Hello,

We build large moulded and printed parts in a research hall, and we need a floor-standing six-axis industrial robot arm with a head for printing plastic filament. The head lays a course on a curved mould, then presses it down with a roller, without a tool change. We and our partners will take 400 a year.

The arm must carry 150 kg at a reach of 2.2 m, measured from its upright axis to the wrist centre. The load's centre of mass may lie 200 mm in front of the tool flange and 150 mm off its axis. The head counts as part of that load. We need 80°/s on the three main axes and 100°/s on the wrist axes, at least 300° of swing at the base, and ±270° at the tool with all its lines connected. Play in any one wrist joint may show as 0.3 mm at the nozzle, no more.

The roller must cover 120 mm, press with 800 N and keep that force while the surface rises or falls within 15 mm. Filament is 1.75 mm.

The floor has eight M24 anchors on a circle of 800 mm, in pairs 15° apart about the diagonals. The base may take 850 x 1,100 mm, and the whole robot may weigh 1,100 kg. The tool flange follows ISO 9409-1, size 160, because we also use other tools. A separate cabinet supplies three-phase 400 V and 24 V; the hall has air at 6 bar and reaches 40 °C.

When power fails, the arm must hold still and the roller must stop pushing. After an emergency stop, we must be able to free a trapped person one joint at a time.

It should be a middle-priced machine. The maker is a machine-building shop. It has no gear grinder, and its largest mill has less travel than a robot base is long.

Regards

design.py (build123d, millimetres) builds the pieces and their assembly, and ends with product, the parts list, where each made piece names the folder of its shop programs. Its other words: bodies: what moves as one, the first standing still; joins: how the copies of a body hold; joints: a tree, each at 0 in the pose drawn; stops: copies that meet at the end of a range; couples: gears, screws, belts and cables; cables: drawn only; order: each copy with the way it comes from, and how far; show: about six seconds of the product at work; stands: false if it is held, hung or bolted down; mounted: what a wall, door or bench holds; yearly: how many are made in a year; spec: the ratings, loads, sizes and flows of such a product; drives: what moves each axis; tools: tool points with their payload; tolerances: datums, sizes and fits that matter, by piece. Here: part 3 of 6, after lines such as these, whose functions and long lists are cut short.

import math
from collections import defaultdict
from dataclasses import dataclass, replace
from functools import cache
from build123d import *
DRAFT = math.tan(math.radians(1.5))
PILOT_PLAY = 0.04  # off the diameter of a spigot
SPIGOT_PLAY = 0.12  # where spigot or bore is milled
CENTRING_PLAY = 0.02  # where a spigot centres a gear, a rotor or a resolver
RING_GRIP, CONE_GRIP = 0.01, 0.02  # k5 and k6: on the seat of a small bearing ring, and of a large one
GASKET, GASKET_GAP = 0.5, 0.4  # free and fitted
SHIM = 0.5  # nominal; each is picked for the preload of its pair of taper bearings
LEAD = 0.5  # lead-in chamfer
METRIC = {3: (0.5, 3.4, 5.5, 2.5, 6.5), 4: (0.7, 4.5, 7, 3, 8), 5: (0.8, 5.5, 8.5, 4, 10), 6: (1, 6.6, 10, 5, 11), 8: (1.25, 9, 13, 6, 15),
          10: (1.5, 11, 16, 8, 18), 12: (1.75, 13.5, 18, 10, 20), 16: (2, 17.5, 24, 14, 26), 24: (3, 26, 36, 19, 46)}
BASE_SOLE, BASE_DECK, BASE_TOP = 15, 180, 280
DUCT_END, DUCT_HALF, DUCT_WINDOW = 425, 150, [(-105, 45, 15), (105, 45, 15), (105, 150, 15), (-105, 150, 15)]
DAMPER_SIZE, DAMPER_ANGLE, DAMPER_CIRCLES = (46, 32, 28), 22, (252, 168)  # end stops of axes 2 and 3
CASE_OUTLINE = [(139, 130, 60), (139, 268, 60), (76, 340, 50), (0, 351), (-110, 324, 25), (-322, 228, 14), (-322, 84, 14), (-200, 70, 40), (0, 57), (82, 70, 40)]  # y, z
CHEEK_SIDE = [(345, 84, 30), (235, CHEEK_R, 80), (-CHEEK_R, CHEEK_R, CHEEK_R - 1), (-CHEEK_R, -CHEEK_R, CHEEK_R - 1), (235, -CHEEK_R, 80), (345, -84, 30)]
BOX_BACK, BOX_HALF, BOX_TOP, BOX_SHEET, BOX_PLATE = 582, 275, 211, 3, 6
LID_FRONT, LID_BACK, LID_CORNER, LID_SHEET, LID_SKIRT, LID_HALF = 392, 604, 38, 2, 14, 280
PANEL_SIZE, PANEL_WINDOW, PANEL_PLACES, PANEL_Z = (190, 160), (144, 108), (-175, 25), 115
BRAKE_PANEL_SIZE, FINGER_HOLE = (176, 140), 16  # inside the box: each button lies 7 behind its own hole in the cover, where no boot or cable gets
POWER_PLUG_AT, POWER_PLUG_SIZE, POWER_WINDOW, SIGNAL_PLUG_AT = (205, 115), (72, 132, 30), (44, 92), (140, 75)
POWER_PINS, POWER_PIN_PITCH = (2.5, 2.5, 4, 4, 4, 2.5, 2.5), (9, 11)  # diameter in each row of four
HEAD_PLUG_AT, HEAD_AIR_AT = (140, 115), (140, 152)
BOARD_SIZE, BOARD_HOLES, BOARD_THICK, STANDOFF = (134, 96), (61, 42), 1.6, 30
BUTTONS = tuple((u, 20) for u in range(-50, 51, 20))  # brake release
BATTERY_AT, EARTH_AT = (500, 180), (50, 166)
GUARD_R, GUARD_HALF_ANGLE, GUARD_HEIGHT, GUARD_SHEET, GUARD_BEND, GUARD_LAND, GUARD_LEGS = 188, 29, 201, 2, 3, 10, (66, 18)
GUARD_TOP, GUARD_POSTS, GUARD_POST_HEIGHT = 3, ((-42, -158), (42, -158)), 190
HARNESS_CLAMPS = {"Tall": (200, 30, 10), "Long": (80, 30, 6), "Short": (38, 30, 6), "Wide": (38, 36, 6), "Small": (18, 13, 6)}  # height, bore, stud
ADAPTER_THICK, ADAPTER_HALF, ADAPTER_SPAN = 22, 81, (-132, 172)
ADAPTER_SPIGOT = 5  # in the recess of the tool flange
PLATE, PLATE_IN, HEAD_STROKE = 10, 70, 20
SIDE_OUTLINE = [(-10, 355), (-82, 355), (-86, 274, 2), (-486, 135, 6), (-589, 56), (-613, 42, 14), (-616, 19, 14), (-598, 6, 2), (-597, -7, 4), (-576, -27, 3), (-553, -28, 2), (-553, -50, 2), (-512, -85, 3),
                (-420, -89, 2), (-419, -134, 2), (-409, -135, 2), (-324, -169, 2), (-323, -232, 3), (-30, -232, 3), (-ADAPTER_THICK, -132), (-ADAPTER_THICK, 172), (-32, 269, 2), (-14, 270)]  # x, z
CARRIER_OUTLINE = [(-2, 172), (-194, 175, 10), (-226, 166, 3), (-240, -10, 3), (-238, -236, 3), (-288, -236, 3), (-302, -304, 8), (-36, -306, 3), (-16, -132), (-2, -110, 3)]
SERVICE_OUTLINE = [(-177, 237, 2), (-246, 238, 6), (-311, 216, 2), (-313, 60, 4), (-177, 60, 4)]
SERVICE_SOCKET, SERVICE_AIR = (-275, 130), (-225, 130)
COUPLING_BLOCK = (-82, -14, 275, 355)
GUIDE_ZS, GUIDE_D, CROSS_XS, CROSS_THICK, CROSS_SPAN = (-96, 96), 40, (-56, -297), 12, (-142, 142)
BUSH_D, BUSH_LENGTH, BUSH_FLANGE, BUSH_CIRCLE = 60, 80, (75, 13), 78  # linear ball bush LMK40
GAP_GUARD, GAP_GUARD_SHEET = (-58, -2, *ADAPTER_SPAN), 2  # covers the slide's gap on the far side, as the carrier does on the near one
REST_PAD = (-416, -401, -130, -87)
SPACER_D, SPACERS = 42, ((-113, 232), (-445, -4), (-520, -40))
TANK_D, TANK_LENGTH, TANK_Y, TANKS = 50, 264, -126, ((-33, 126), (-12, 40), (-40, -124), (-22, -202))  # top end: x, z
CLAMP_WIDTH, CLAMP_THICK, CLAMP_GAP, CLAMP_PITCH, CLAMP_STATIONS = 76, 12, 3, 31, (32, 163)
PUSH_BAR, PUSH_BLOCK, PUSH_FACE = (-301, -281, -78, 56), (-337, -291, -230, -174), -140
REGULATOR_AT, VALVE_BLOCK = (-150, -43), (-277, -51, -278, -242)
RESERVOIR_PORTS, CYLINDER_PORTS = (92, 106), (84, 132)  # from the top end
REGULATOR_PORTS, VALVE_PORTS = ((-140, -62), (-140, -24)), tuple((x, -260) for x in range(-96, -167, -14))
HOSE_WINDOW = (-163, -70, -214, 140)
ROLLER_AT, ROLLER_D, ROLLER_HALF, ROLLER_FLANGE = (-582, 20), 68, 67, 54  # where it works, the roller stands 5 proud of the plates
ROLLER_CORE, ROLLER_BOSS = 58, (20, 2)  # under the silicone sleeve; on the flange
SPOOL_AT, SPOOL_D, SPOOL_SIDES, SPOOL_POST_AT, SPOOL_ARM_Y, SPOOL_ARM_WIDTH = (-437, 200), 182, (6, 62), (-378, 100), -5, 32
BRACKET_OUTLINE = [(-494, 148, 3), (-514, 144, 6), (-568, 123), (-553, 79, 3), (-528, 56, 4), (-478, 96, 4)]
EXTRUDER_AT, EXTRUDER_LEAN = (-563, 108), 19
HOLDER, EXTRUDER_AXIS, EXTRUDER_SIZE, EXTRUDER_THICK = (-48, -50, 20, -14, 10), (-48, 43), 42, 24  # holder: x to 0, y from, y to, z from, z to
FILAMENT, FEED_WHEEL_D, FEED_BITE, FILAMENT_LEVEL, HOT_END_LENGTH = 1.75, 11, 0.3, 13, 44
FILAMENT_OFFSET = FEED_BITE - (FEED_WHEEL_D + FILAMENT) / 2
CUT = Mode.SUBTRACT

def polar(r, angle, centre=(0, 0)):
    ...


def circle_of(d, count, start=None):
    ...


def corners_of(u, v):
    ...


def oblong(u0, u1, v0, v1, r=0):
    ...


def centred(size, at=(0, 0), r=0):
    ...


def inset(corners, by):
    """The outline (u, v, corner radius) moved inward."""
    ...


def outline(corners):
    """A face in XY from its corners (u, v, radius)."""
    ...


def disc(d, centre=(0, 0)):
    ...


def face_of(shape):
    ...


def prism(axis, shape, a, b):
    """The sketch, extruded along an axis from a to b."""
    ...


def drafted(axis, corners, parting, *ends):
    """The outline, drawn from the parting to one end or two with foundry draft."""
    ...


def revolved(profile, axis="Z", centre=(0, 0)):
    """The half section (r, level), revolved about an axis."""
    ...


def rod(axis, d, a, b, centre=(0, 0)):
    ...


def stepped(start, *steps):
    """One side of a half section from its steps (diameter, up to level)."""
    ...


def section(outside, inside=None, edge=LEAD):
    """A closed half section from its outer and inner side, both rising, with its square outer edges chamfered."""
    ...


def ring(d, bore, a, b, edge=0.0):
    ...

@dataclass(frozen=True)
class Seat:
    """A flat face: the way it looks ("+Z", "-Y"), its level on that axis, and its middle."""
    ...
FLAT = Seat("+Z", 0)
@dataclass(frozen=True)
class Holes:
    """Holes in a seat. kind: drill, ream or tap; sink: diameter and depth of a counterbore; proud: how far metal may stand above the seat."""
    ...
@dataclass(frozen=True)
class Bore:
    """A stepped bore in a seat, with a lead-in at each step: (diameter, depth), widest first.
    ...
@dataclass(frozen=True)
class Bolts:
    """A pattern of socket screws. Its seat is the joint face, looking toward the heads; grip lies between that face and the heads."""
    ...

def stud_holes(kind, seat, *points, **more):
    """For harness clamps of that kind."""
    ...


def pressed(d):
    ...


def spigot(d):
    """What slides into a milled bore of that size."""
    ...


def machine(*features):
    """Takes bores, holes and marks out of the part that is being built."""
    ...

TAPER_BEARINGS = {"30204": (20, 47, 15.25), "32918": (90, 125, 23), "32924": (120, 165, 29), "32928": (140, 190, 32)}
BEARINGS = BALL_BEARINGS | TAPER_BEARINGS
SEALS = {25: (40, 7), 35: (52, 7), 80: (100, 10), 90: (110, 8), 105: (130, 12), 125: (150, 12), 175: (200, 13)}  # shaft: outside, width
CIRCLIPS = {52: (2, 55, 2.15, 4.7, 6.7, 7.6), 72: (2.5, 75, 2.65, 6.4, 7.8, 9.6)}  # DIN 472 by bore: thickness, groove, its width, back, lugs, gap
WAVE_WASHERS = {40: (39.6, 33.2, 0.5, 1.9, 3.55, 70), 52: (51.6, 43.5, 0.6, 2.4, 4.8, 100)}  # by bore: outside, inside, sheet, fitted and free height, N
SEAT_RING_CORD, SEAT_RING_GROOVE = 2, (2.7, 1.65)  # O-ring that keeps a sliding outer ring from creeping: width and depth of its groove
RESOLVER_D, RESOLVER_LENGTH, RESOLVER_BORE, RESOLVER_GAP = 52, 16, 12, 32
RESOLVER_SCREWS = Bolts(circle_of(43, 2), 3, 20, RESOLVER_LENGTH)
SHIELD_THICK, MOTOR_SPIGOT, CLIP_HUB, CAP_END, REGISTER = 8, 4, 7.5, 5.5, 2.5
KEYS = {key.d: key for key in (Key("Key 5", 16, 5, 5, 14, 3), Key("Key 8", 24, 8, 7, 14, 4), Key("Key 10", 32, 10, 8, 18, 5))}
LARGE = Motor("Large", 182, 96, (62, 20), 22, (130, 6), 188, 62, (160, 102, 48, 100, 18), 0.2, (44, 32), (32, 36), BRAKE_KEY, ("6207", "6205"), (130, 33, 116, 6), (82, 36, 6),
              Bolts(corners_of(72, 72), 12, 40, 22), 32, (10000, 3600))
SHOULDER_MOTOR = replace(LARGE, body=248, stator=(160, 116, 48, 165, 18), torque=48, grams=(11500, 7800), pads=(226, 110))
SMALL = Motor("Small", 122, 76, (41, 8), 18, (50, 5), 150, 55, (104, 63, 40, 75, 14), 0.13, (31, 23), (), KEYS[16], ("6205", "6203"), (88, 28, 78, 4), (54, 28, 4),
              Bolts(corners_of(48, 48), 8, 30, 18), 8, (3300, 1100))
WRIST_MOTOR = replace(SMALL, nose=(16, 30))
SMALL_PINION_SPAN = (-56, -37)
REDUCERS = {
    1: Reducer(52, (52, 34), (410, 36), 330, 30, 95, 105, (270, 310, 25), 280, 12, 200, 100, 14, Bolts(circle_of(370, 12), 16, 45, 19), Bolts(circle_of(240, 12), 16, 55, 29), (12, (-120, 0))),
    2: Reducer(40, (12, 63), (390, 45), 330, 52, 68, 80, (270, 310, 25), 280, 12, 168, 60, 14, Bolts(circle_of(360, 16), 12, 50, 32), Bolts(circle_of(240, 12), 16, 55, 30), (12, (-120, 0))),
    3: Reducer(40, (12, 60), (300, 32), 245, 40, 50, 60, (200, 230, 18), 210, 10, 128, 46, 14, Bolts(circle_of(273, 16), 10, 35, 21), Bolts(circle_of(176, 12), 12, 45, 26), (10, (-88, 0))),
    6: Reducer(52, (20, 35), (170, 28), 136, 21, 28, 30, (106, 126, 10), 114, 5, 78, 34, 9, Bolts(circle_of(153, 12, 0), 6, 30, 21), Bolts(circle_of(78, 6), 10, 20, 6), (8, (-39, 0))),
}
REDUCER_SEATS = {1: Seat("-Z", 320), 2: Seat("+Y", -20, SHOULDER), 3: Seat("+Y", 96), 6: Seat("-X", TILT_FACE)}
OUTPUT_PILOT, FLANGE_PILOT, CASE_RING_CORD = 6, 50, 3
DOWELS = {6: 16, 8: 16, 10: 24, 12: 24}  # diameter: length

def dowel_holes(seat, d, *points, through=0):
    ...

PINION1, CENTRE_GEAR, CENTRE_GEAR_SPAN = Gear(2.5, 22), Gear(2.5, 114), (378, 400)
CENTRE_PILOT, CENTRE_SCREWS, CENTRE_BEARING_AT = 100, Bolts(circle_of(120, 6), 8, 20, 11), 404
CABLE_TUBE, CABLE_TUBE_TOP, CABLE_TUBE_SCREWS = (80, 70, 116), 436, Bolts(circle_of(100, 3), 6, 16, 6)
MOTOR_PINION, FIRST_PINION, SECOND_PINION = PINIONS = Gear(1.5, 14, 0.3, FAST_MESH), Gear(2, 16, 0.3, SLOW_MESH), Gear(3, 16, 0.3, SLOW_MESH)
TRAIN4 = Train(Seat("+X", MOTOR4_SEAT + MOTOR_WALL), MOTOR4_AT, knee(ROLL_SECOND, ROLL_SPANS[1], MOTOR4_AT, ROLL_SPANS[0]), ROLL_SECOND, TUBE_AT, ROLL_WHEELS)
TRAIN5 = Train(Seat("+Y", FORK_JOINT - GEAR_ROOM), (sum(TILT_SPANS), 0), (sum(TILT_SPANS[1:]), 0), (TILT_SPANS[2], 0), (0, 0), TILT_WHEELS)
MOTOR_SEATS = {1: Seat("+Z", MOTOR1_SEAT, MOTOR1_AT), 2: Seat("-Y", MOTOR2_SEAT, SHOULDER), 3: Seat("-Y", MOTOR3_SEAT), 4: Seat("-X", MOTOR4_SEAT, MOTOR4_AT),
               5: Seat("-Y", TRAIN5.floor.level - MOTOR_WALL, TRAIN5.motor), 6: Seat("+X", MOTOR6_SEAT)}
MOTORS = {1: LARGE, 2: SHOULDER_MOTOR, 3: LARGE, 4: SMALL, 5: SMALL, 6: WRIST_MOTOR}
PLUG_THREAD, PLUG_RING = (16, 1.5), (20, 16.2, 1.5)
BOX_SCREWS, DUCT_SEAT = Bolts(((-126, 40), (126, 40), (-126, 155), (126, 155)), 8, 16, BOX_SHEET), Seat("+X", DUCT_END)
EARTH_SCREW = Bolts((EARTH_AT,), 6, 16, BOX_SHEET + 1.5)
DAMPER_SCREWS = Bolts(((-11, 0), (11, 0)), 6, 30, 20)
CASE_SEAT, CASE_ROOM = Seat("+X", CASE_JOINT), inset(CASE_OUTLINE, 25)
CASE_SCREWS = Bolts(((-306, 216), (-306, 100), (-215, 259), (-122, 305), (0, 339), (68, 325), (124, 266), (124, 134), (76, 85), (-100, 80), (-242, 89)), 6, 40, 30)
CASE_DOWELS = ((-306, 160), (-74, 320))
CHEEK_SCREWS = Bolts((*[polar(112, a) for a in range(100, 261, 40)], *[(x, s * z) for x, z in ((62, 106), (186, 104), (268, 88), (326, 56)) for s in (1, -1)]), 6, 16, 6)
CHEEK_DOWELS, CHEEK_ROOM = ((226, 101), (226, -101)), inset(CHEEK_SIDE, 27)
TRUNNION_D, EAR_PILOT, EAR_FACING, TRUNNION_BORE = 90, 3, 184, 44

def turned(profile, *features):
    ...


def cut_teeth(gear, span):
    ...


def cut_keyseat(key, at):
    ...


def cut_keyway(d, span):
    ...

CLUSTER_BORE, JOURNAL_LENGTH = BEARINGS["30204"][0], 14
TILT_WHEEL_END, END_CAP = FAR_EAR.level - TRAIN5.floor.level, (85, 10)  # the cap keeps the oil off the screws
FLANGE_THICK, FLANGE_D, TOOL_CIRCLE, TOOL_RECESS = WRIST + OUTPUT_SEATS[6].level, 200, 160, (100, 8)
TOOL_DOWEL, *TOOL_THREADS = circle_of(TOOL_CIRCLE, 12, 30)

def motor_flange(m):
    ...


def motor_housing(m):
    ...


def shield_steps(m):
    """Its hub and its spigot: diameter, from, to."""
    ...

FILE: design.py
def shield_features(m):
    """The rear bearing slides in an O-ring, against a wave washer; the bore behind it centres the brake."""
    hub, (_, outside, width), (groove, depth) = m.rear_at - m.body, m.rear, SEAT_RING_GROOVE
    steps = (outside + CENTRING_PLAY, width + WAVE_WASHERS[outside][3]), (m.brake_pilot, 0.5 - hub)
    return [Bore(Seat("-Z", hub), steps, fine=0, groove=(outside + 2 * depth, (width - groove) / 2, (width + groove) / 2)), m.brake_screws.tapped(FLAT, SHIELD_THICK + MOTOR_SPIGOT),
            m.cap_screws.clear(FLAT.raised(-SHIELD_THICK), SHIELD_THICK), m.lead_hole]


def motor_shield(m):
    with BuildPart() as shield:
        extrude(outline(m.fluted), -SHIELD_THICK)
        add([revolved(section(stepped(start, (d, end + 1)))) for d, start, end in shield_steps(m)])
        machine(*shield_features(m))
    return shield.part


def motor_cap_body(m, stock=0):
    return drafted("Z", inset(m.fluted, -stock * DRAFT), -stock, m.cap)


def motor_cap_room(m):
    r = m.stator[0] / 2 - 2
    return revolved([(0, -3), (r, -3), (r - 2, m.cap - CAP_END - 4), (r - 6, m.cap - CAP_END), (0, m.cap - CAP_END)])


def motor_cap_holes(m):
    return [replace(m.cap_screws, grip=m.cap_screws.grip - SHIELD_THICK).clear(FLAT, m.cap), Holes(m.socket_seat.raised(2), ((0, 0),), m.socket[0], 17, "tap", sink=(m.socket[1] + 2, 2), fine=1.5)]


def motor_cap(m):
    with BuildPart() as cap:
        add(motor_cap_body(m))
        add(motor_cap_room(m), mode=CUT)
        machine(*motor_cap_holes(m))
    return cap.part


def motor_shaft_section(m):
    nose = stepped(-m.nose[1], (pressed(m.nose[0]), m.nose_root)) if m.nose else stepped(SMALL_PINION_SPAN[0], (MOTOR_PINION.tip, SMALL_PINION_SPAN[1]), (17.5, -24))
    brake_end = m.body + m.brake[1]
    return section(nose + stepped(nose[-1][1], (m.front[0] + RING_GRIP, m.plate + MOTOR_SPIGOT), (m.shaft[0] + 3, m.stator[2]), (m.shaft[0], m.stator_stop), (m.shaft[1], m.rear_at),
                                  (m.rear[0] + RING_GRIP, m.body + 2), (m.brake_key.d, brake_end), (RESOLVER_BORE, brake_end + RESOLVER_LENGTH)))


def motor_shaft(m):
    with BuildPart() as shaft:
        add(turned(motor_shaft_section(m)))
        cut_keyseat(m.brake_key, m.brake_key_at)
        if m.nose:
            cut_keyseat(KEYS[m.nose[0]], m.nose_key_at)
        else:
            cut_teeth(MOTOR_PINION, SMALL_PINION_SPAN)
    return shaft.part


def make_large_motor_flange():
    return motor_flange(LARGE)


def make_large_motor_housing():
    return motor_housing(LARGE)


def make_large_motor_shield():
    return motor_shield(LARGE)


def make_large_motor_cap():
    return motor_cap(LARGE)


def make_large_motor_shaft():
    return motor_shaft(LARGE)


def make_shoulder_motor_housing():
    return motor_housing(SHOULDER_MOTOR)


def make_shoulder_motor_shaft():
    return motor_shaft(SHOULDER_MOTOR)


def make_small_motor_flange():
    return motor_flange(SMALL)


def make_small_motor_housing():
    return motor_housing(SMALL)


def make_small_motor_shield():
    return motor_shield(SMALL)


def make_small_motor_cap():
    return motor_cap(SMALL)


def make_small_motor_shaft():
    return motor_shaft(SMALL)


def make_wrist_motor_shaft():
    return motor_shaft(WRIST_MOTOR)


# ================================================================ gaskets, rear box and guard
def plate(shape, thickness, *features, windows=()):
    """A flat piece on z = 0."""
    with BuildPart() as piece:
        with BuildSketch():
            add(face_of(shape))
            for window in windows:
                add(face_of(window), mode=CUT)
        extrude(amount=thickness)
        machine(*features)
    return piece.part


def through(thickness, points, d, kind="drill", **more):
    return Holes(Seat("+Z", thickness), tuple(points), d, thickness, kind, **more)


def shifted(points, *centres):
    return tuple((c[0] + u, c[1] + v) for c in centres for u, v in points)


def gasket_windows(train, room, screws, dowels):
    return [(train.room() + outline(room)).face(), *[disc(METRIC[screws.size][1], p) for p in screws.points + dowels]]


GEAR_GASKET_WINDOWS = gasket_windows(TRAIN4, CASE_ROOM, CASE_SCREWS, CASE_DOWELS)
CHEEK_GASKET_WINDOWS = gasket_windows(TRAIN5, CHEEK_ROOM, CHEEK_SCREWS, CHEEK_DOWELS)


def make_gear_cover_gasket():
    return plate(CASE_OUTLINE, GASKET, windows=GEAR_GASKET_WINDOWS)


def make_cheek_cover_gasket():
    return plate(CHEEK_SIDE, GASKET, windows=CHEEK_GASKET_WINDOWS)


BOX_DEPTH = BOX_BACK - BOX_PLATE - DUCT_END
BOX_PLAN = [(BOX_SHEET, BOX_SHEET - BOX_HALF, BOX_SHEET), (BOX_DEPTH, BOX_SHEET - BOX_HALF), (BOX_DEPTH, BOX_HALF - BOX_SHEET), (BOX_SHEET, BOX_HALF - BOX_SHEET, BOX_SHEET)]
LID_SCREWS = Bolts(tuple((x, y) for x in (14, BOX_DEPTH - 11) for y in (-250, 0, 250)), 5, 8, LID_SHEET)
PANEL_SCREWS, BRAKE_PANEL_SCREWS = (Bolts(corners_of(size[0] / 2 - 8, size[1] / 2 - 8), *screw) for size, screw in ((PANEL_SIZE, (5, 8, BOX_SHEET)), (BRAKE_PANEL_SIZE, (4, 6, 1.8))))
POWER_PLUG_SCREWS, BATTERY_SCREWS = Bolts(corners_of(26, 59), 5, 10, 4), Bolts(((0, -44), (0, 44)), 3, 6, 3)
BOARD_SCREWS, STANDOFF_SCREWS = Bolts(corners_of(*BOARD_HOLES), 3, 8, BOARD_THICK), Bolts(corners_of(*BOARD_HOLES), 3, 8, BOX_SHEET)


def make_box_wall():
    with BuildPart() as wall:
        with BuildSketch(Plane.XY.offset(BASE_SOLE)):
            add(outline([(0, -BOX_HALF, 2 * BOX_SHEET), (BOX_DEPTH, -BOX_HALF), (BOX_DEPTH, BOX_HALF), (0, BOX_HALF, 2 * BOX_SHEET)]))
            add(outline(BOX_PLAN), mode=CUT)
        extrude(amount=BOX_TOP - BASE_SOLE)
        add(prism("X", DUCT_WINDOW, 0, BOX_SHEET), mode=CUT)
        machine(*[screws.clear(Seat("+X", 0)) for screws in (BOX_SCREWS, EARTH_SCREW)])
    return wall.part


BOX_FLOOR_HOLES = [through(BOX_SHEET, shifted(BATTERY_SCREWS.points, (BATTERY_AT[0] - DUCT_END, BATTERY_AT[1])), BATTERY_SCREWS.size, "tap")]
BOX_RIM_HOLES = [through(BOX_PLATE, LID_SCREWS.points, 5, "tap")]
BOX_BACK_HOLES = [through(BOX_PLATE, shifted(PANEL_SCREWS.points, *[(y, PANEL_Z) for y in PANEL_PLACES]) + shifted(POWER_PLUG_SCREWS.points, POWER_PLUG_AT), 5, "tap"),
                  BRAKE_PANEL_SCREWS.clear(replace(FLAT, centre=(PANEL_PLACES[0], PANEL_Z)), BOX_PLATE),
                  through(BOX_PLATE, [SIGNAL_PLUG_AT, HEAD_PLUG_AT], 20, "tap", fine=1.5), through(BOX_PLATE, [HEAD_AIR_AT], 14, "tap", fine=1)]
PANEL_HOLES = [PANEL_SCREWS.clear(FLAT), STANDOFF_SCREWS.clear(FLAT)]
BRAKE_COVER_HOLES = [PANEL_SCREWS.clear(FLAT), through(BOX_SHEET, BUTTONS, FINGER_HOLE)]
BOX_MOUTH, PANEL_OUTLINE, BRAKE_PANEL_OUTLINE = oblong(25, BOX_DEPTH - 22, 35 - BOX_HALF, BOX_HALF - 35, 10), centred(PANEL_SIZE, r=6), centred(BRAKE_PANEL_SIZE, r=6)
BOX_WINDOWS = [centred(PANEL_WINDOW, (y, PANEL_Z), 6) for y in PANEL_PLACES] + [centred(POWER_WINDOW, POWER_PLUG_AT, 4)]
BRAKE_PANEL_HOLES = [BRAKE_PANEL_SCREWS.tapped(FLAT.raised(BOX_SHEET), BOX_SHEET), STANDOFF_SCREWS.clear(FLAT), through(BOX_SHEET, BUTTONS, 12, "tap", fine=0.75)]


def make_box_floor():
    return plate(BOX_PLAN, BOX_SHEET, *BOX_FLOOR_HOLES)


def make_box_rim():
    return plate(BOX_PLAN, BOX_PLATE, *BOX_RIM_HOLES, windows=[BOX_MOUTH])


def make_box_back():
    return plate(oblong(-BOX_HALF, BOX_HALF, BASE_SOLE, BOX_TOP), BOX_PLATE, *BOX_BACK_HOLES, windows=BOX_WINDOWS)


def make_board_panel():
    return plate(PANEL_OUTLINE, BOX_SHEET, *PANEL_HOLES)


def make_brake_panel():
    return plate(BRAKE_PANEL_OUTLINE, BOX_SHEET, *BRAKE_PANEL_HOLES)


def make_brake_cover():
    return plate(PANEL_OUTLINE, BOX_SHEET, *BRAKE_COVER_HOLES)


def lid_plan(half):
    front, back, flat = LID_FRONT - DUCT_END, LID_BACK - DUCT_END, LID_HALF - 4 * LID_SHEET
    side = [(front, flat - LID_CORNER, 20), (front + LID_CORNER, flat), (front + LID_CORNER, half), (back, half)]
    return side + [(c[0], -c[1], *c[2:]) for c in side[::-1]]


def make_box_lid():
    hood = [(-LID_HALF, LID_SHEET - LID_SKIRT), (-LID_HALF, LID_SHEET, 2 * LID_SHEET), (LID_HALF, LID_SHEET, 2 * LID_SHEET), (LID_HALF, LID_SHEET - LID_SKIRT)]
    hood += [(LID_HALF - LID_SHEET, LID_SHEET - LID_SKIRT), (LID_HALF - LID_SHEET, 0, LID_SHEET), (LID_SHEET - LID_HALF, 0, LID_SHEET), (LID_SHEET - LID_HALF, LID_SHEET - LID_SKIRT)]
    with BuildPart() as lid:
        add(prism("X", hood, -100, 300))
        add(prism("Z", lid_plan(LID_HALF + 1), -LID_SKIRT, LID_SKIRT), mode=Mode.INTERSECT)
        machine(LID_SCREWS.clear(Seat("+Z", 0)))
    return lid.part


def make_measurement_board():
    return plate(centred(BOARD_SIZE), BOARD_THICK, through(BOARD_THICK, BOARD_SCREWS.points, 3.2))


def make_brake_board():
    return plate(centred(BOARD_SIZE), BOARD_THICK, through(BOARD_THICK, BOARD_SCREWS.points, 3.2))


def guard_line(inward):
    """The guard in plan, from the end of one leg to that of the other."""
    r, a = GUARD_R - inward, math.radians(GUARD_HALF_ANGLE)
    bend = GUARD_BEND + GUARD_SHEET - inward
    lead = bend * math.tan(math.pi / 4 - a / 2)
    x, y = r * math.sin(a) + (GUARD_LAND + lead) * math.cos(a), (GUARD_LAND + lead) * math.sin(a) - r * math.cos(a)
    return [(-x, y + lead + GUARD_LEGS[0]), (-x, y, bend), (0, -r / math.cos(a), r), (x, y, bend), (x, y + lead + GUARD_LEGS[1])]


GUARD_SCREWS = Bolts(GUARD_POSTS, 8, 16, GUARD_TOP)
GUARD_POST_SECTION = section(stepped(-GUARD_POST_HEIGHT, (18, 0), (6.2, 3), (8, 12)))
GUARD_POST_HOLES = [replace(GUARD_SCREWS, points=((0, 0),)).tapped(Seat("-Z", -GUARD_POST_HEIGHT)), Holes(Seat("+Y", 9), ((0, -160),), 5, 18)]


def make_harness_guard():
    return plate(guard_line(0) + guard_line(GUARD_SHEET)[::-1], GUARD_HEIGHT)


def make_guard_top():
    return plate(guard_line(GUARD_SHEET), GUARD_TOP, GUARD_SCREWS.clear(Seat("+Z", 0)))


def make_guard_post():
    return turned(GUARD_POST_SECTION, *GUARD_POST_HOLES)


# ================================================================ head; its plates lie in x, z of the head, their thickness toward -y
PLATE_OUT = PLATE_IN + PLATE
TOOL_SCREWS = Bolts(tuple(polar(TOOL_CIRCLE / 2, a + b) for a in (90, 270) for b in (-30, 30)), 12, 25, 9)
GUIDES = tuple((0, z) for z in GUIDE_ZS)
GUIDE_SCREWS, BUSH_SCREWS = Bolts(circle_of(56, 4), 8, 25, 13.5), Bolts(circle_of(BUSH_CIRCLE, 4), 8, 16, 4.9)
STOP_WASHER = (56, 13, 4)
STOP_SCREWS = Bolts(GUIDES, 12, 20, STOP_WASHER[2])
GAP_GUARD_SEAT, GAP_GUARD_SCREWS = Seat("+Y", ADAPTER_HALF), Bolts(tuple((-ADAPTER_THICK / 2, z) for z in (-120, 20, 160)), 5, 12, GAP_GUARD_SHEET)
HEAD_GRIP = stud_holes("Short", GAP_GUARD_SEAT, (-ADAPTER_THICK / 2, -92))
CARRIER_SCREWS = Bolts(tuple((-12, z) for z in (-80, -10, 83, 162)), 6, 16, 4)
GUIDE_FOOT, GUIDE_PILOT, GUIDE_SOCKET = (70, 13), 25, 4
ADAPTER_FEATURES = [
    TOOL_SCREWS.clear(Seat("-X", 0), ADAPTER_THICK),
    *[GUIDE_SCREWS.clear(Seat("+X", -ADAPTER_THICK, p), ADAPTER_THICK) for p in GUIDES],
    CARRIER_SCREWS.tapped(Seat("-Y", -ADAPTER_HALF)),
    GAP_GUARD_SCREWS.tapped(GAP_GUARD_SEAT),
    HEAD_GRIP,
    *[Bore(Seat("-X", -ADAPTER_THICK, p), ((GUIDE_PILOT, GUIDE_SOCKET),)) for p in GUIDES],
    dowel_holes(Seat("+X", 0), 12, (TOOL_DOWEL[0], -TOOL_DOWEL[1])),
]
ADAPTER_OUTLINE = oblong(-ADAPTER_HALF, ADAPTER_HALF, *ADAPTER_SPAN, 3)


def make_head_adapter():
    with BuildPart() as adapter:
        add(prism("X", ADAPTER_OUTLINE, -ADAPTER_THICK, 0))
        add(revolved(section(stepped(-2, (TOOL_RECESS[0] - SPIGOT_PLAY, ADAPTER_SPIGOT))), "X"))
        machine(*ADAPTER_FEATURES)
    return adapter.part


GAP_GUARD_HOLES = [GAP_GUARD_SCREWS.clear(FLAT), through(GAP_GUARD_SHEET, HEAD_GRIP.points, METRIC[HEAD_GRIP.d][1])]


def make_gap_guard():
    return plate(oblong(*GAP_GUARD, 4), GAP_GUARD_SHEET, *GAP_GUARD_HOLES)


# Most screws through a side plate lie flush in counterbores.
CROSS_SCREWS = Bolts(tuple((x - CROSS_THICK / 2, z) for x in CROSS_XS for z in GUIDE_ZS), 5, 16, 4)
SPACER_SCREWS = Bolts(SPACERS, 6, 16, 4)
COUPLING_SCREWS = Bolts(((-48, 295), (-48, 335)), 6, 16, 4)
BRACKET_SCREWS = Bolts(((-534, 74), (-496, 104)), 5, 16, 4)
PUSH_BAR_SCREWS, PUSH_BLOCK_SCREWS = Bolts(((-291, -58), (-291, 10)), 6, 25, PLATE), Bolts(((-306, -186), (-306, -218)), 6, 25, PLATE)
POST_SCREWS = Bolts(((-8, 0), (8, 0)), 5, 16, 4)
REST_PAD_SCREWS = Bolts(tuple((sum(REST_PAD[:2]) / 2, z) for z in (REST_PAD[2] + 10, REST_PAD[3] - 10)), 4, 16, PLATE)
ROLLER_SCREWS = Bolts(tuple(polar(19, a) for a in (-72, 0, 72, 160)), 3, 10, 3)
SERVICE_SCREWS = Bolts(((-195, 78), (-298, 78), (-195, 190), (-275, 175)), 5, 12, 5)
SERVICE_WINDOW = oblong(-296, -208, 110, 150, 12)
SHARED_SCREWS = (CROSS_SCREWS, SPACER_SCREWS, COUPLING_SCREWS, BRACKET_SCREWS)
ROLLER_HOLES = [through(PLATE, [ROLLER_AT], 16, "ream"), through(PLATE, shifted(ROLLER_SCREWS.points, ROLLER_AT), 3, "tap")]
NEAR_PLATE_HOLES = [*[s.clear(FLAT, PLATE) for s in SHARED_SCREWS], *ROLLER_HOLES, PUSH_BAR_SCREWS.clear(FLAT), PUSH_BLOCK_SCREWS.clear(FLAT), REST_PAD_SCREWS.clear(FLAT),
                    POST_SCREWS.clear(Seat("+Z", 0, SPOOL_POST_AT), PLATE)]
FAR_ROLLER_SCREWS = replace(ROLLER_SCREWS, points=tuple((u, -v) for u, v in ROLLER_SCREWS.points))
FAR_PLATE_HOLES = [*[s.clear(Seat("-Z", PLATE), PLATE) for s in SHARED_SCREWS], ROLLER_HOLES[0], through(PLATE, shifted(FAR_ROLLER_SCREWS.points, ROLLER_AT), 3, "tap"), through(PLATE, SERVICE_SCREWS.points, 5, "tap")]


def make_near_side_plate():
    return plate(SIDE_OUTLINE, PLATE, *NEAR_PLATE_HOLES, windows=[oblong(*HOSE_WINDOW, 10)])


def make_far_side_plate():
    return plate(SIDE_OUTLINE, PLATE, *FAR_PLATE_HOLES, windows=[SERVICE_WINDOW])


REST_PAD_HOLES = through(PLATE, REST_PAD_SCREWS.points, REST_PAD_SCREWS.size, "tap")


def make_rest_pad():
    return plate(oblong(*REST_PAD, 2), PLATE, REST_PAD_HOLES)


SERVICE_HOLES = [SERVICE_SCREWS.clear(FLAT), through(SERVICE_SCREWS.grip, [SERVICE_SOCKET], 20, "tap", fine=1.5), through(SERVICE_SCREWS.grip, [SERVICE_AIR], 14, "tap", fine=1)]


def make_service_plate():
    return plate(SERVICE_OUTLINE, SERVICE_SCREWS.grip, *SERVICE_HOLES)


CARRIER_FACE = -ADAPTER_HALF - PLATE
CLAMP_HEIGHT = CARRIER_FACE - TANK_Y
CLAMP_PLACES = [(x - along, z) for x, z in TANKS for along in CLAMP_STATIONS]
CLAMP_SCREWS = Bolts(shifted(((0, -CLAMP_PITCH), (0, CLAMP_PITCH)), *CLAMP_PLACES), 5, 12, 4)
PINCH_SCREWS = Bolts(CLAMP_SCREWS.points, 5, 50, CLAMP_HEIGHT)
REGULATOR_SCREWS, VALVE_SCREWS = Bolts(shifted(((-25, 0), (25, 0)), REGULATOR_AT), 5, 12, 4), Bolts(((-68, -260), (-260, -260)), 5, 12, 4)
CARRIER_HOLES = [CARRIER_SCREWS.clear(FLAT, PLATE), CLAMP_SCREWS.clear(Seat("-Z", PLATE), PLATE), through(PLATE, [(-287, -291)], 10),
                 REGULATOR_SCREWS.clear(Seat("-Z", PLATE), PLATE), VALVE_SCREWS.clear(Seat("-Z", PLATE), PLATE)]
CARRIER_PORTS = [*[disc(14, p) for p in REGULATOR_PORTS], *[disc(28, (x - sum(RESERVOIR_PORTS) / 2, z)) for x, z in TANKS[::2]],
                 *[disc(14, (x - along, z)) for x, z in TANKS[1::2] for along in CYLINDER_PORTS], oblong(-176, -86, -268, -252, 6)]  # hoses and the valve's lead


def make_cylinder_carrier():
    return plate(CARRIER_OUTLINE, PLATE, *CARRIER_HOLES, windows=CARRIER_PORTS)


# Two screws draw each cap down on its cylinder, across the gap to the saddle.
CLAMP_FACE, CAP_FACE = ((outline(oblong(-CLAMP_WIDTH / 2, CLAMP_WIDTH / 2, *span, 1)) - disc(TANK_D)).face() for span in ((-CLAMP_HEIGHT, 0), (CLAMP_GAP, CLAMP_HEIGHT)))
CLAMP_HOLES = Holes(Seat("-Y", -CLAMP_HEIGHT), ((-CLAMP_PITCH, CLAMP_THICK / 2), (CLAMP_PITCH, CLAMP_THICK / 2)), PINCH_SCREWS.size, CLAMP_HEIGHT, "tap")
CAP_HOLES = Holes(Seat("+Y", CLAMP_HEIGHT), CLAMP_HOLES.points, METRIC[PINCH_SCREWS.size][1], CLAMP_HEIGHT - CLAMP_GAP)


def make_cylinder_clamp():
    return plate(CLAMP_FACE, CLAMP_THICK, CLAMP_HOLES)


def make_clamp_cap():
    return plate(CAP_FACE, CLAMP_THICK, CAP_HOLES)


CROSS_OUTLINE, CROSS_WINDOW = oblong(-PLATE_IN, PLATE_IN, *CROSS_SPAN, 1), centred((104, 100), r=15)
CROSS_BORES = [Bore(Seat("+Z", CROSS_THICK, p), ((BUSH_D, CROSS_THICK + 0.3),), fine=0) for p in GUIDES]
CROSS_HOLES = [*[BUSH_SCREWS.tapped(bore.seat, CROSS_THICK) for bore in CROSS_BORES],
               *[replace(CROSS_SCREWS, points=tuple((z, CROSS_THICK / 2) for z in GUIDE_ZS)).tapped(seat) for seat in (Seat("+X", PLATE_IN), Seat("-X", -PLATE_IN))]]


def make_cross_plate():
    return plate(CROSS_OUTLINE, CROSS_THICK, *CROSS_BORES, *CROSS_HOLES, windows=[CROSS_WINDOW])


# At the rated 900 N, leaning 40 degrees: 1.2 kN on each front bush, 41 MPa at the rod's root, and 2 % of the force lost in the guides.
GUIDE_END = CROSS_XS[1] - CROSS_THICK - BUSH_FLANGE[1] - HEAD_STROKE
GUIDE_ROOT, GUIDE_SHOULDER, GUIDE_TRACK = GUIDE_SOCKET - ADAPTER_THICK - 0.5, -ADAPTER_THICK - GUIDE_FOOT[1], GUIDE_D - 0.03

GUIDE_SECTION = section([*stepped(GUIDE_END, (GUIDE_TRACK, GUIDE_SHOULDER - 3)), (GUIDE_TRACK / 2 + 3, GUIDE_SHOULDER), *stepped(GUIDE_SHOULDER, (GUIDE_FOOT[0], -ADAPTER_THICK), (spigot(GUIDE_PILOT), GUIDE_ROOT))])
GUIDE_HOLES = [replace(STOP_SCREWS, points=((0, 0),)).tapped(Seat("-Z", GUIDE_END)), GUIDE_SCREWS.tapped(Seat("+Z", -ADAPTER_THICK), GUIDE_FOOT[1])]


def make_guide_rod():
    return turned(GUIDE_SECTION, *GUIDE_HOLES)


SPACER_SECTION = section(stepped(-PLATE_IN, (SPACER_D, PLATE_IN)))
SPACER_HOLES = [replace(SPACER_SCREWS, points=((0, 0),)).tapped(seat) for seat in (Seat("+Z", PLATE_IN), Seat("-Z", -PLATE_IN))]


def make_plate_spacer():
    return turned(SPACER_SECTION, *SPACER_HOLES)


def block(span, a, b, *features):
    with BuildPart() as piece:
        add(prism("Y", oblong(*span), a, b))
        machine(*features)
    return piece.part


COUPLING_HOLES = [COUPLING_SCREWS.tapped(Seat("+Y", PLATE_IN)), COUPLING_SCREWS.tapped(Seat("-Y", -PLATE_IN)), Holes(Seat("+Z", COUPLING_BLOCK[3], (-48, 0)), corners_of(18, 58), 8, 16, "tap", False)]
ROD_SCREWS = [Bolts(((TANK_Y, TANKS[1][1]),), 8, 25, 11), Bolts(((TANK_Y, TANKS[3][1]),), 8, 50, 36)]
PUSH_BAR_HOLES = [PUSH_BAR_SCREWS.tapped(Seat("+Y", -PLATE_OUT)), ROD_SCREWS[0].clear(Seat("-X", PUSH_BAR[1]), PUSH_BAR[1] - PUSH_BAR[0])]
PUSH_BLOCK_HOLES = [PUSH_BLOCK_SCREWS.tapped(Seat("+Y", -PLATE_OUT)), ROD_SCREWS[1].clear(Seat("-X", PUSH_BLOCK[1]), PUSH_BLOCK[1] - PUSH_BLOCK[0])]


def make_coupling_block():
    return block(COUPLING_BLOCK, -PLATE_IN, PLATE_IN, *COUPLING_HOLES)


def make_push_bar():
    return block(PUSH_BAR, PUSH_FACE, -PLATE_OUT, *PUSH_BAR_HOLES)


def make_push_block():
    return block(PUSH_BLOCK, PUSH_FACE, -PLATE_OUT, *PUSH_BLOCK_HOLES)


ROLLER_BEARING, ROLLER_FLOAT = BEARINGS["6001"], 0.5
ROLLER_SECTION = section(stepped(-ROLLER_HALF, (ROLLER_CORE - PILOT_PLAY, ROLLER_HALF)), stepped(-ROLLER_HALF, (ROLLER_BEARING[1] - RING_GRIP, ROLLER_BEARING[2] - ROLLER_HALF), (24, ROLLER_HALF - ROLLER_BEARING[2]), (ROLLER_BEARING[1] - RING_GRIP, ROLLER_HALF)))
ROLLER_FLANGE_SECTION = section(stepped(ROLLER_HALF - ROLLER_BEARING[2] - PLATE_OUT, (ROLLER_BEARING[0] - PILOT_PLAY, ROLLER_HALF + ROLLER_FLOAT / 2 - PLATE_OUT), (16 - PILOT_PLAY, 0),
                                        (ROLLER_FLANGE, ROLLER_SCREWS.grip), (ROLLER_BOSS[0], ROLLER_SCREWS.grip + ROLLER_BOSS[1])))


def make_compaction_roller():
    return turned(ROLLER_SECTION)


def make_roller_flange():
    return turned(ROLLER_FLANGE_SECTION, ROLLER_SCREWS.clear(FLAT))


SPOOL_POST_SECTION = section(stepped(-PLATE_IN, (SPOOL_ARM_WIDTH, SPOOL_ARM_Y)))
SPOOL_POST_HOLES = [POST_SCREWS.tapped(Seat("+Z", SPOOL_ARM_Y)), POST_SCREWS.tapped(Seat("-Z", -PLATE_IN))]
AXLE_SCREW, AXLE_D, AXLE_HEAD = Bolts(((0, 0),), 6, 16, 4), 24, 34
FELT, FELT_GAP = 2, 1.4  # drag washer against overrun: free and fitted
SPOOL_ARM_HOLES = [POST_SCREWS.clear(Seat("-Z", PLATE, SPOOL_POST_AT), PLATE), AXLE_SCREW.clear(Seat("+Z", 0, SPOOL_AT), PLATE)]
AXLE_SECTION = section(stepped(SPOOL_ARM_Y + PLATE, (AXLE_D, SPOOL_SIDES[1] + FELT_GAP), (AXLE_HEAD, SPOOL_SIDES[1] + 5)))
AXLE_HOLES = AXLE_SCREW.tapped(Seat("-Z", SPOOL_ARM_Y + PLATE))


def make_spool_post():
    return turned(SPOOL_POST_SECTION, *SPOOL_POST_HOLES)


def make_spool_axle():
    return turned(AXLE_SECTION, AXLE_HOLES)


def spool_arm_face():
    with BuildSketch() as face:
        SlotCenterPoint((Vector(SPOOL_AT) + Vector(SPOOL_POST_AT)) / 2, SPOOL_AT, SPOOL_ARM_WIDTH)
    return face.face()


def make_spool_arm():
    return plate(spool_arm_face(), PLATE, *SPOOL_ARM_HOLES)


# The extruder's own frame: its filament runs toward -x, from the end face of the bracket.
EXTRUDER = Pos(EXTRUDER_AT[0], 0, EXTRUDER_AT[1]) * Rot(0, -EXTRUDER_LEAN, 0)
HOLDER_SCREWS, EXTRUDER_SCREWS = Bolts(((-36, -2), (-8, -2)), 5, 50, 38), Bolts(((-40, -2), (-20, -2)), 4, 16, 8)
STEPPER_SCREWS = Bolts(shifted(corners_of(15.5, 15.5), EXTRUDER_AXIS), 3, 25, 21)  # NEMA 17 face
IDLER_AT = (EXTRUDER_AXIS[0], EXTRUDER_AXIS[1] + FILAMENT_OFFSET - (FILAMENT + BEARINGS["623"][1]) / 2)
IDLER_SCREW = Bolts((IDLER_AT,), 3, 8, 4)
EXTRUDER_SEAT = Seat("+Y", HOLDER[2])
INSERT = (6, 9.5)  # hole and length of a brass insert M5: it goes in hot, down to a shoulder
*BRACKET_HOLES, BRACKET_END_HOLES = (Holes(seat, screws.points, METRIC[5][1], 14, sink=INSERT)
                                     for seat, screws in ((Seat("+Y", PLATE_IN), BRACKET_SCREWS), (Seat("-Y", -PLATE_IN), BRACKET_SCREWS), (Seat("-X", 0), HOLDER_SCREWS)))
BRACKET_RECESS = (-14, 46, 14)  # y from, y to, depth
HOLDER_HOLES = [HOLDER_SCREWS.clear(Seat("-X", 0), -HOLDER[0]), EXTRUDER_SCREWS.tapped(EXTRUDER_SEAT)]


def bracket_body():
    with BuildPart() as bracket:
        add(prism("Y", inset(BRACKET_OUTLINE, -0.5), -PLATE_IN, PLATE_IN))
        add(EXTRUDER * prism("X", centred((200, 200)), -20, 0), mode=CUT)
        add(rod("Y", SPOOL_D + 8, SPOOL_SIDES[0] - 4, PLATE_OUT, SPOOL_AT), mode=CUT)
        add(EXTRUDER * prism("Z", oblong(8, 44, *BRACKET_RECESS[:2], 4), 20 - BRACKET_RECESS[2], 40), mode=CUT)
    return bracket.part


def make_extruder_bracket():
    with BuildPart() as bracket:
        add(bracket_body())
        machine(*BRACKET_HOLES)
        add([EXTRUDER * tool for tool in BRACKET_END_HOLES.tools()], mode=CUT)
    return bracket.part


def make_extruder_holder():
    return block((HOLDER[0], 0, *HOLDER[3:]), *HOLDER[1:3], *HOLDER_HOLES)


EXTRUDER_BLOCK = centred((EXTRUDER_SIZE, EXTRUDER_SIZE), EXTRUDER_AXIS, 3)
EXTRUDER_OUTLINE = [EXTRUDER_BLOCK[0], (-48, 22, 4), (-48, -10, 3), (-12, -10, 3), (-12, 8, 3), (-27, 22, 4), *EXTRUDER_BLOCK[2:]]
EXTRUDER_POCKET = oblong(EXTRUDER_AXIS[0] - 7.5, EXTRUDER_AXIS[0] + 7.5, IDLER_AT[1] - 6.5, EXTRUDER_AXIS[1] + 7.5, 5)
FILAMENT_AT = (HOLDER[2] + FILAMENT_LEVEL, EXTRUDER_AXIS[1] + FILAMENT_OFFSET)
HOT_END_SEAT = Seat("-X", EXTRUDER_AXIS[0] - EXTRUDER_SIZE / 2, FILAMENT_AT)
IDLER_SEAT = EXTRUDER_SEAT.raised(FILAMENT_LEVEL - 2.5)
EXTRUDER_FEATURES = [
    Bore(Seat("-Y", HOLDER[2], EXTRUDER_AXIS), ((22.1, 2.4), (13, FILAMENT_LEVEL)), 0),
    STEPPER_SCREWS.clear(EXTRUDER_SEAT, EXTRUDER_THICK),
    EXTRUDER_SCREWS.clear(EXTRUDER_SEAT),
    Holes(IDLER_SEAT, IDLER_SCREW.points, 3, 4.5, "tap", False),
    Holes(HOT_END_SEAT, ((0, 0),), 6, 7.5, "tap", False),
    Holes(HOT_END_SEAT.flipped().raised(EXTRUDER_SIZE), ((0, 0),), 2.5, 15),
    Holes(HOT_END_SEAT, ((0, 0),), 2.5, 15),
]


def make_extruder_body():
    with BuildPart() as body:
        add(prism("Y", EXTRUDER_OUTLINE, HOLDER[2], HOLDER[2] + EXTRUDER_THICK))
        add(prism("Y", oblong(-80, 0, -20, EXTRUDER_BLOCK[0][1]), HOLDER[2] + EXTRUDER_SCREWS.grip, HOLDER[2] + EXTRUDER_THICK), mode=CUT)
        add(prism("Y", EXTRUDER_POCKET, IDLER_SEAT.level, HOLDER[2] + EXTRUDER_THICK), mode=CUT)
        machine(*EXTRUDER_FEATURES)
    return body.part


# ================================================================ bought parts
def cut_hexagon(across_flats, top, depth):
    add(prism("Z", [polar(across_flats / math.sqrt(3), a) for a in range(0, 360, 60)], top - depth, top + 1), mode=CUT)


def make_screw(size, length):
    """ISO 4762."""
    _, _, head, socket, _ = METRIC[size]
    tip = min(0.12 * size, 0.6)
    with BuildPart() as screw:
        add(revolved([(0, -length), (size / 2 - tip, -length), (size / 2, tip - length), (size / 2, 0), (head / 2, 0), (head / 2, 0.9 * size), (head / 2 - 0.1 * size, size), (0, size)]))
        cut_hexagon(socket, size, 0.55 * size)
    return screw.part


def make_dowel(d):
    return turned(section(stepped(0, (d, DOWELS[d])), edge=0.1 * d))


def make_key(key):
    with BuildPart() as piece:
        with BuildSketch():
            SlotOverall(key.length, key.width)
        extrude(amount=key.height)
        chamfer(piece.edges().filter_by(Plane.XY), 0.3)
    return piece.part


def make_circlip(bore):
    thickness, groove, _, back, lug, gap = CIRCLIPS[bore]
    eyes = [polar((groove - lug) / 2 - 0.5, -90 + side * math.degrees((gap + lug) / (groove - lug))) for side in (1, -1)]
    with BuildPart() as clip:
        with BuildSketch():
            Circle(groove / 2)
            with Locations((0, -0.2 * back)):
                Circle(groove / 2 - 0.8 * back, mode=CUT)
            Rectangle(gap + lug, groove, align=(Align.CENTER, Align.MAX), mode=CUT)
            with Locations(*eyes):
                Circle(lug / 2)
                Circle(0.6 * thickness, mode=CUT)
        extrude(amount=thickness)
    return clip.part


def make_wave_washer(bore):
    """Three waves, at the fitted height."""
    outside, inside, sheet, height, *_ = WAVE_WASHERS[bore]
    wave = lambda d: Edge.make_spline([(*polar(d / 2, a), (height - sheet) / 2 * (1 + math.cos(math.radians(3 * a)))) for a in range(0, 360, 10)], periodic=True)
    with BuildPart() as washer:
        extrude(Face.make_surface_from_curves(wave(inside), wave(outside)), sheet, dir=(0, 0, 1))
    return washer.part


def make_oil_plug():
    with BuildPart() as plug:
        add(turned(section(stepped(-12, (PLUG_THREAD[0], 0), (21, 3)))))
        cut_hexagon(8, 3, 7.5)
    return plug.part


def make_washer(d, bore, thickness):
    return turned(ring(d, bore, 0, thickness))


SHIMS = {CLUSTER_BORE: (28, GASKET_GAP), TRUNNION_D: (104, SHIM), BEARINGS["32924"][0]: (136, SHIM)}  # shaft: outside, thickness


def make_shim(d):
    return make_washer(SHIMS[d][0], d + 0.2, SHIMS[d][1])


def make_sealing_ring():
    return make_washer(*PLUG_RING)


def make_stop_washer():
    return make_washer(*STOP_WASHER)


def make_felt_washer():
    return make_washer(AXLE_HEAD, AXLE_D + 1, FELT)


def make_end_cap_seal():
    d, width = END_CAP
    return turned(section(stepped(-width, (d + 0.3, 0)), stepped(-width, (d - 2.5, -2), (0, 0))))


def make_earth_lug():
    """The wire leaves toward +x."""
    with BuildPart() as lug:
        add(plate([(-6, -6, 5), (14, -3), (14, 3), (-6, 6, 5)], 1.5, windows=[disc(6.4)]))
        add(prism("X", oblong(-3.5, 3.5, 0, 7, 3), 12, 27))
    return lug.part


def make_o_ring(bore, cord):
    with BuildPart() as o_ring:
        Torus((bore + cord) / 2, cord / 2)
    return o_ring.part


def lip_seal(d, outside, width):
    """The air side lies on z = 0; lip and rim are drawn into what they press on."""
    shape = [(0.93, 0), (1.01, 0.1), (1.01, 0.9), (0.93, 1), (0.74, 1), (0.72, 0.28), (0.32, 0.28), (0.34, 0.9), (0.2, 0.95), (-0.04, 0.72), (0.18, 0.28), (0.2, 0)]
    return turned([((d + a * (outside - d)) / 2, b * width) for a, b in shape])


def make_seal(d):
    return lip_seal(d, *SEALS[d])


def make_bearing_ring(name, outer):
    """One ring of a bearing, with the rolling elements as a band. A taper bearing's cup has its back on z = 0."""
    bore, outside, width = BEARINGS[name]
    at = lambda share, play=0.0: (bore + share * (outside - bore)) / 2 + play
    if name in TAPER_BEARINGS:
        cup = [(at(0.62, 0.04), 0), (at(1), 0), (at(1), 0.78 * width), (at(0.86, 0.04), 0.78 * width)]
        cone = [(at(0), 0.08 * width), (at(0.25), 0.08 * width), (at(0.28), 0.16 * width), (at(0.66), 0.13 * width), (at(0.86), 0.78 * width), (at(0.46), 0.86 * width), (at(0.46), width), (at(0), width)]
        return turned(cup if outer else cone)
    sunk_shield = 0.05 * outer
    raceway = [(at(share, 0.04 * outer), along * width) for share, along in ((0.32, 1 - sunk_shield), (0.32, 0.7), (0.22, 0.6), (0.22, 0.4), (0.32, 0.3), (0.32, sunk_shield))]
    rim = [(at(0.68), 0), (at(1, -0.3), 0), (at(1), 0.3), (at(1), width - 0.3), (at(1, -0.3), width), (at(0.68), width)]
    return turned((rim if outer else [(at(0), 0), (at(0), width)]) + raceway)


def make_stator(m):
    outside, bore, start, stack, turns = m.stator
    return turned(section(stepped(start - turns, (outside - 10, start), (outside, start + stack), (outside - 10, start + stack + turns)),
                          stepped(start - turns, (bore + 8, start), (bore, start + stack), (bore + 8, start + stack + turns))))


def make_rotor(m):
    return turned(ring(m.stator[1] - 2, m.shaft[0] + 0.04, m.stator[2], sum(m.stator[2:4]), LEAD))


def resolver_threads(m):
    return Holes(Seat("+Z", m.brake[1]), RESOLVER_SCREWS.points, 3, 5, "tap")


def make_brake_body(m):
    """Its nose centres it in the shield, and a rim on its back centres the resolver, whose rotor runs clear of it."""
    d, length, circle, screw = m.brake
    outside = stepped(-REGISTER, (m.brake_pilot - CENTRING_PLAY, 0), (d, length), (RESOLVER_D + 6, length + REGISTER))
    inside = stepped(-REGISTER, (m.rear[0] + 8, 1.5), (m.brake_key.d + 20, 3), (circle - 2 * screw - 2, 11), (m.brake_key.d + 20, length - 5), (RESOLVER_GAP + 2, length),
                     (RESOLVER_D + CENTRING_PLAY, length + REGISTER))
    return turned(section(outside, inside), m.brake_screws.clear(FLAT), resolver_threads(m))


def make_brake_disc(m):
    bore, end = m.brake_key.d, m.brake[1] - 5.5
    with BuildPart() as brake:
        add(turned(section(stepped(2, (bore + 14, 3.1), (m.brake[2] - 2 * m.brake[3] - 4, 10.9), (bore + 14, end)), stepped(2, (bore, end)))))
        cut_keyway(bore, (0, end))
    return brake.part


def make_resolver_stator():
    return turned(ring(RESOLVER_D, RESOLVER_GAP, 0, RESOLVER_LENGTH, LEAD), RESOLVER_SCREWS.clear(FLAT))


def make_resolver_rotor():
    return turned(ring(RESOLVER_GAP - 0.8, RESOLVER_BORE + 0.04, 0, RESOLVER_LENGTH, LEAD))


def make_motor_socket(m):
    """An angled, keyed socket with its plug on; the lead leaves toward +x."""
    thread, body, height = m.socket
    with BuildPart() as socket:
        add(turned(section(stepped(-9, (thread, 0), (body, height + body / 2 + 1)), edge=1)))
        add(rod("X", body - 3, 0, body, (0, height)))
    return socket.part


def make_reducer_case(r):
    low, high = r.room
    groove = r.body - 1.56 * CASE_RING_CORD
    outside = stepped(-r.back, (r.body - CENTRING_PLAY, -14), (groove, -10), (r.body - CENTRING_PLAY, 0), r.flange, *[(r.body, r.top)] * (r.top > r.flange[1]))
    with BuildPart() as case:
        add(turned(section(outside, stepped(-r.back, (r.bearing[1], low), (r.pin_circle, high), (r.bearing[1], r.top))), r.case_bolts.clear(FLAT, r.flange[1])))
        with BuildSketch(Plane.XY.offset(low + 1)):
            with PolarLocations(r.pin_circle / 2, r.pins):
                Circle(r.pin_d / 2)
        extrude(amount=high - low - 2)
    return case.part


def carrier_threads(r):
    return replace(r.carrier_bolts.tapped(Seat("+Z", r.out)), through=True)


def make_reducer_carrier(r):
    low, high = r.room
    journal, hollow = r.bearing[0] - 0.06, r is REDUCERS[1]
    with BuildPart() as carrier:
        add(revolved(section(stepped(-r.back - 2, (r.output, -r.back - 0.03), (journal, low)), stepped(-r.back - 2, (r.centre, low)), 0)))
        add(revolved(section(stepped(high, (journal, high + r.bearing[2] + 0.03), (spigot(r.output), r.out), *[(FLANGE_PILOT - PILOT_PLAY, r.out + 5)] * (r is REDUCERS[6])), stepped(high, (r.centre, r.out)) if hollow else None)))
        add([rod("Z", r.crank[1], low, high, p) for p in circle_of(r.crank_circle, 3)])
        add([rod("Z", r.crank[0] + 0.06, -r.back - 2, high + 0.6 * r.bearing[2], p) for p in circle_of(r.crank_circle, 3, 0)], mode=CUT)
        if r is not REDUCERS[6]:
            machine(Bore(Seat("+Z", r.out), ((r.output - 72, r.out - high - 0.6 * r.bearing[2] - 6),)))
        machine(carrier_threads(r), dowel_holes(Seat("+Z", r.out), *r.dowel))
    return carrier.part


def make_reducer_disc(r):
    """One lobe fewer than the case has pins; the second disc is the same, turned over."""
    def flank(t):
        path = Vector(polar(r.pin_circle / 2, t)) - Vector(polar(r.eccentric, r.pins * t))
        normal = (Vector(polar(r.pin_circle / 2, t)) - Vector(polar(r.eccentric * r.pins, r.pins * t))).normalized()
        return (path - normal * (r.pin_d / 2 + 0.2)).rotate(Axis.Z, -90 / (r.pins - 1))

    lobe = 360 / (r.pins - 1)
    with BuildPart() as wheel:
        with BuildSketch(Plane.XY.offset(0.6)):
            add(Face(Wire([Edge.make_three_point_arc(*[flank(lobe * (k + s)) for s in arc]) for k in range(r.pins - 1) for arc in ((-0.17, 0, 0.17), (0.17, 0.5, 0.83))])))
            Circle(r.centre / 2 + 2 * r.eccentric, mode=CUT)
            with Locations(*circle_of(r.crank_circle, 3, 0)):
                Circle(r.crank[1] / 2 + 0.04, mode=CUT)
            with Locations(*circle_of(r.crank_circle, 3)):
                Circle(r.crank[1] / 2 + r.eccentric + 0.5, mode=CUT)
        extrude(amount=(r.room[1] - r.room[0]) / 2 - 0.8)
    return wheel.part


def make_reducer_crank(r):
    (low, high), middle = r.room, sum(r.room) / 2
    with BuildPart() as crank:
        add(turned(section(stepped(-r.back - 3 - r.planet, (r.crank_circle - 2 * r.sun_r - 0.6, -r.back - 3), (r.crank[0], high + 0.6 * r.bearing[2] - 0.2)))))
        add([rod("Z", r.crank[1], middle, high - 0.1, (0, r.eccentric)), rod("Z", r.crank[1], low + 0.1, middle, (0, -r.eccentric))])
    return crank.part


def make_reducer_bearing(r):
    return turned(ring(r.bearing[1], r.bearing[0], 0, r.bearing[2], LEAD))


def make_reducer_seal(r):
    return lip_seal(spigot(r.output), r.bearing[1], r.seal)


CENTRE_THREADS = CENTRE_SCREWS.tapped(Seat("-Z", REDUCER_SEATS[1].level - CENTRE_GEAR_SPAN[0]), 9.7)


def make_reducer_input(axis):
    """The input gear, in the reducer's coordinates."""
    r, seat = REDUCERS[axis], REDUCER_SEATS[axis]
    motor, sun = (MOTOR_SEATS[axis].level - seat.level) * seat.sign, 2 * r.sun_r - 0.6
    stub = (12, r.room[1] - 0.3)
    with BuildPart() as gear:
        if axis == 1:
            wheel, end = seat.level - CENTRE_GEAR_SPAN[0], seat.level - CENTRE_BEARING_AT
            outside = stepped(end - BEARINGS["61818"][2], (BEARINGS["61818"][0] + RING_GRIP, end), (CENTRE_PILOT - PILOT_PLAY, wheel), (138, wheel + 10), (sun, -r.back - 2.1), (r.centre - 0.06, r.room[0] - 2))
            add(turned(section(outside, stepped(outside[0][1], (CABLE_TUBE[0] + 2, r.room[0] - 2))), CENTRE_THREADS))
        else:  # the keyed hub ends before the teeth begin
            bore, length = MOTORS[axis].nose
            nose = (motor - MOTORS[axis].nose_root, motor + length + 0.5)
            add(turned(section(stepped(nose[0], (bore + 18, nose[1] + 3.5), (sun, -r.back), stub))))
            add(rod("Z", bore, *nose), mode=CUT)
            cut_keyway(bore, nose)
    return gear.part


def make_damper():
    return plate(centred(DAMPER_SIZE[:2], r=5), DAMPER_SIZE[2], DAMPER_SCREWS.clear(FLAT, DAMPER_SIZE[2]))


def make_harness_clamp(kind):
    """A lined ring on a post with a stud; the cables run along y."""
    height, bore, stud = HARNESS_CLAMPS[kind]
    with BuildPart() as clamp:
        add(turned(section(stepped(-stud - 4, (stud, 0), (stud + 6, height - bore / 2 - 1)))))
        add(revolved(ring(bore + 10, bore, -9, 9, 1), "Y", (0, height)))
    return clamp.part


CABLE_BUSH, CABLE_BUSH_AT = (17, 16), 15  # bore and length; from the trunnion's inner end
ELBOW_DROP, HOSE_TAIL = 30, 26


def make_cable_bush():
    return turned(ring(TRUNNION_BORE + 0.6, CABLE_BUSH[0], 0, CABLE_BUSH[1], 1))


def make_drain_elbow():
    """The hose leaves toward +x."""
    with BuildPart() as elbow:
        add(turned(section(stepped(-12, (PLUG_THREAD[0], 0), (21, ELBOW_DROP + 10)))))
        add(rod("X", 14, 0, HOSE_TAIL, (0, ELBOW_DROP)))
        add([rod("Z", 9, -12, ELBOW_DROP + 5), rod("X", 8, 0, HOSE_TAIL, (0, ELBOW_DROP))], mode=CUT)
    return elbow.part


def make_drain_valve():
    """Shut, with its cap on."""
    with BuildPart() as valve:
        add(turned(section(stepped(-HOSE_TAIL, (14, -12), (PLUG_THREAD[0], 8), (18, 22)), stepped(-HOSE_TAIL, (8, -2), (0, 22)))))
        with BuildSketch():
            RegularPolygon(11, 6, major_radius=False)
        extrude(amount=8)
    return valve.part


def flanged_box(foot, size, screws):
    with BuildPart() as unit:
        add(plate(centred(foot, r=4), screws.grip, screws.clear(FLAT)))
        extrude(outline(centred(size[:2], r=5)), size[2])
    return unit.part


def make_power_connector():
    with BuildPart() as connector:
        add(flanged_box(POWER_PLUG_SIZE[:2], (POWER_WINDOW[0] + 16, POWER_WINDOW[1] + 14, POWER_PLUG_SIZE[2]), POWER_PLUG_SCREWS))
        extrude(outline(inset(centred(POWER_WINDOW, r=4), 2)), -18)
        add(prism("Z", centred(POWER_WINDOW, r=4), 14, POWER_PLUG_SIZE[2]), mode=CUT)
        for row, d in enumerate(POWER_PINS, -(len(POWER_PINS) // 2)):
            with Locations((0, row * POWER_PIN_PITCH[1], 19)), GridLocations(*POWER_PIN_PITCH, 4, 1):
                Cylinder(d / 2, 10)
    return connector.part


def make_round_socket():
    return turned(section(stepped(-16, (20, 0), (27, 4), (23, 22)), [(0, -16), (0, 10), (9, 10), (9, 22)]))


def make_air_coupling():
    return turned(section(stepped(-16, (14, 0), (19, 4), (13, 16)), stepped(-16, (6, 16))))


def make_push_button():
    return turned(section(stepped(-18, (12, 0), (14, 1.5), (9, 2)), edge=0.2))


def make_standoff():
    with BuildPart() as standoff:
        with BuildSketch():
            RegularPolygon(2.75, 6, major_radius=False)
            Circle(1.5, mode=CUT)
        extrude(amount=STANDOFF)
    return standoff.part


BATTERY_SIZE = (36, 72, 62)
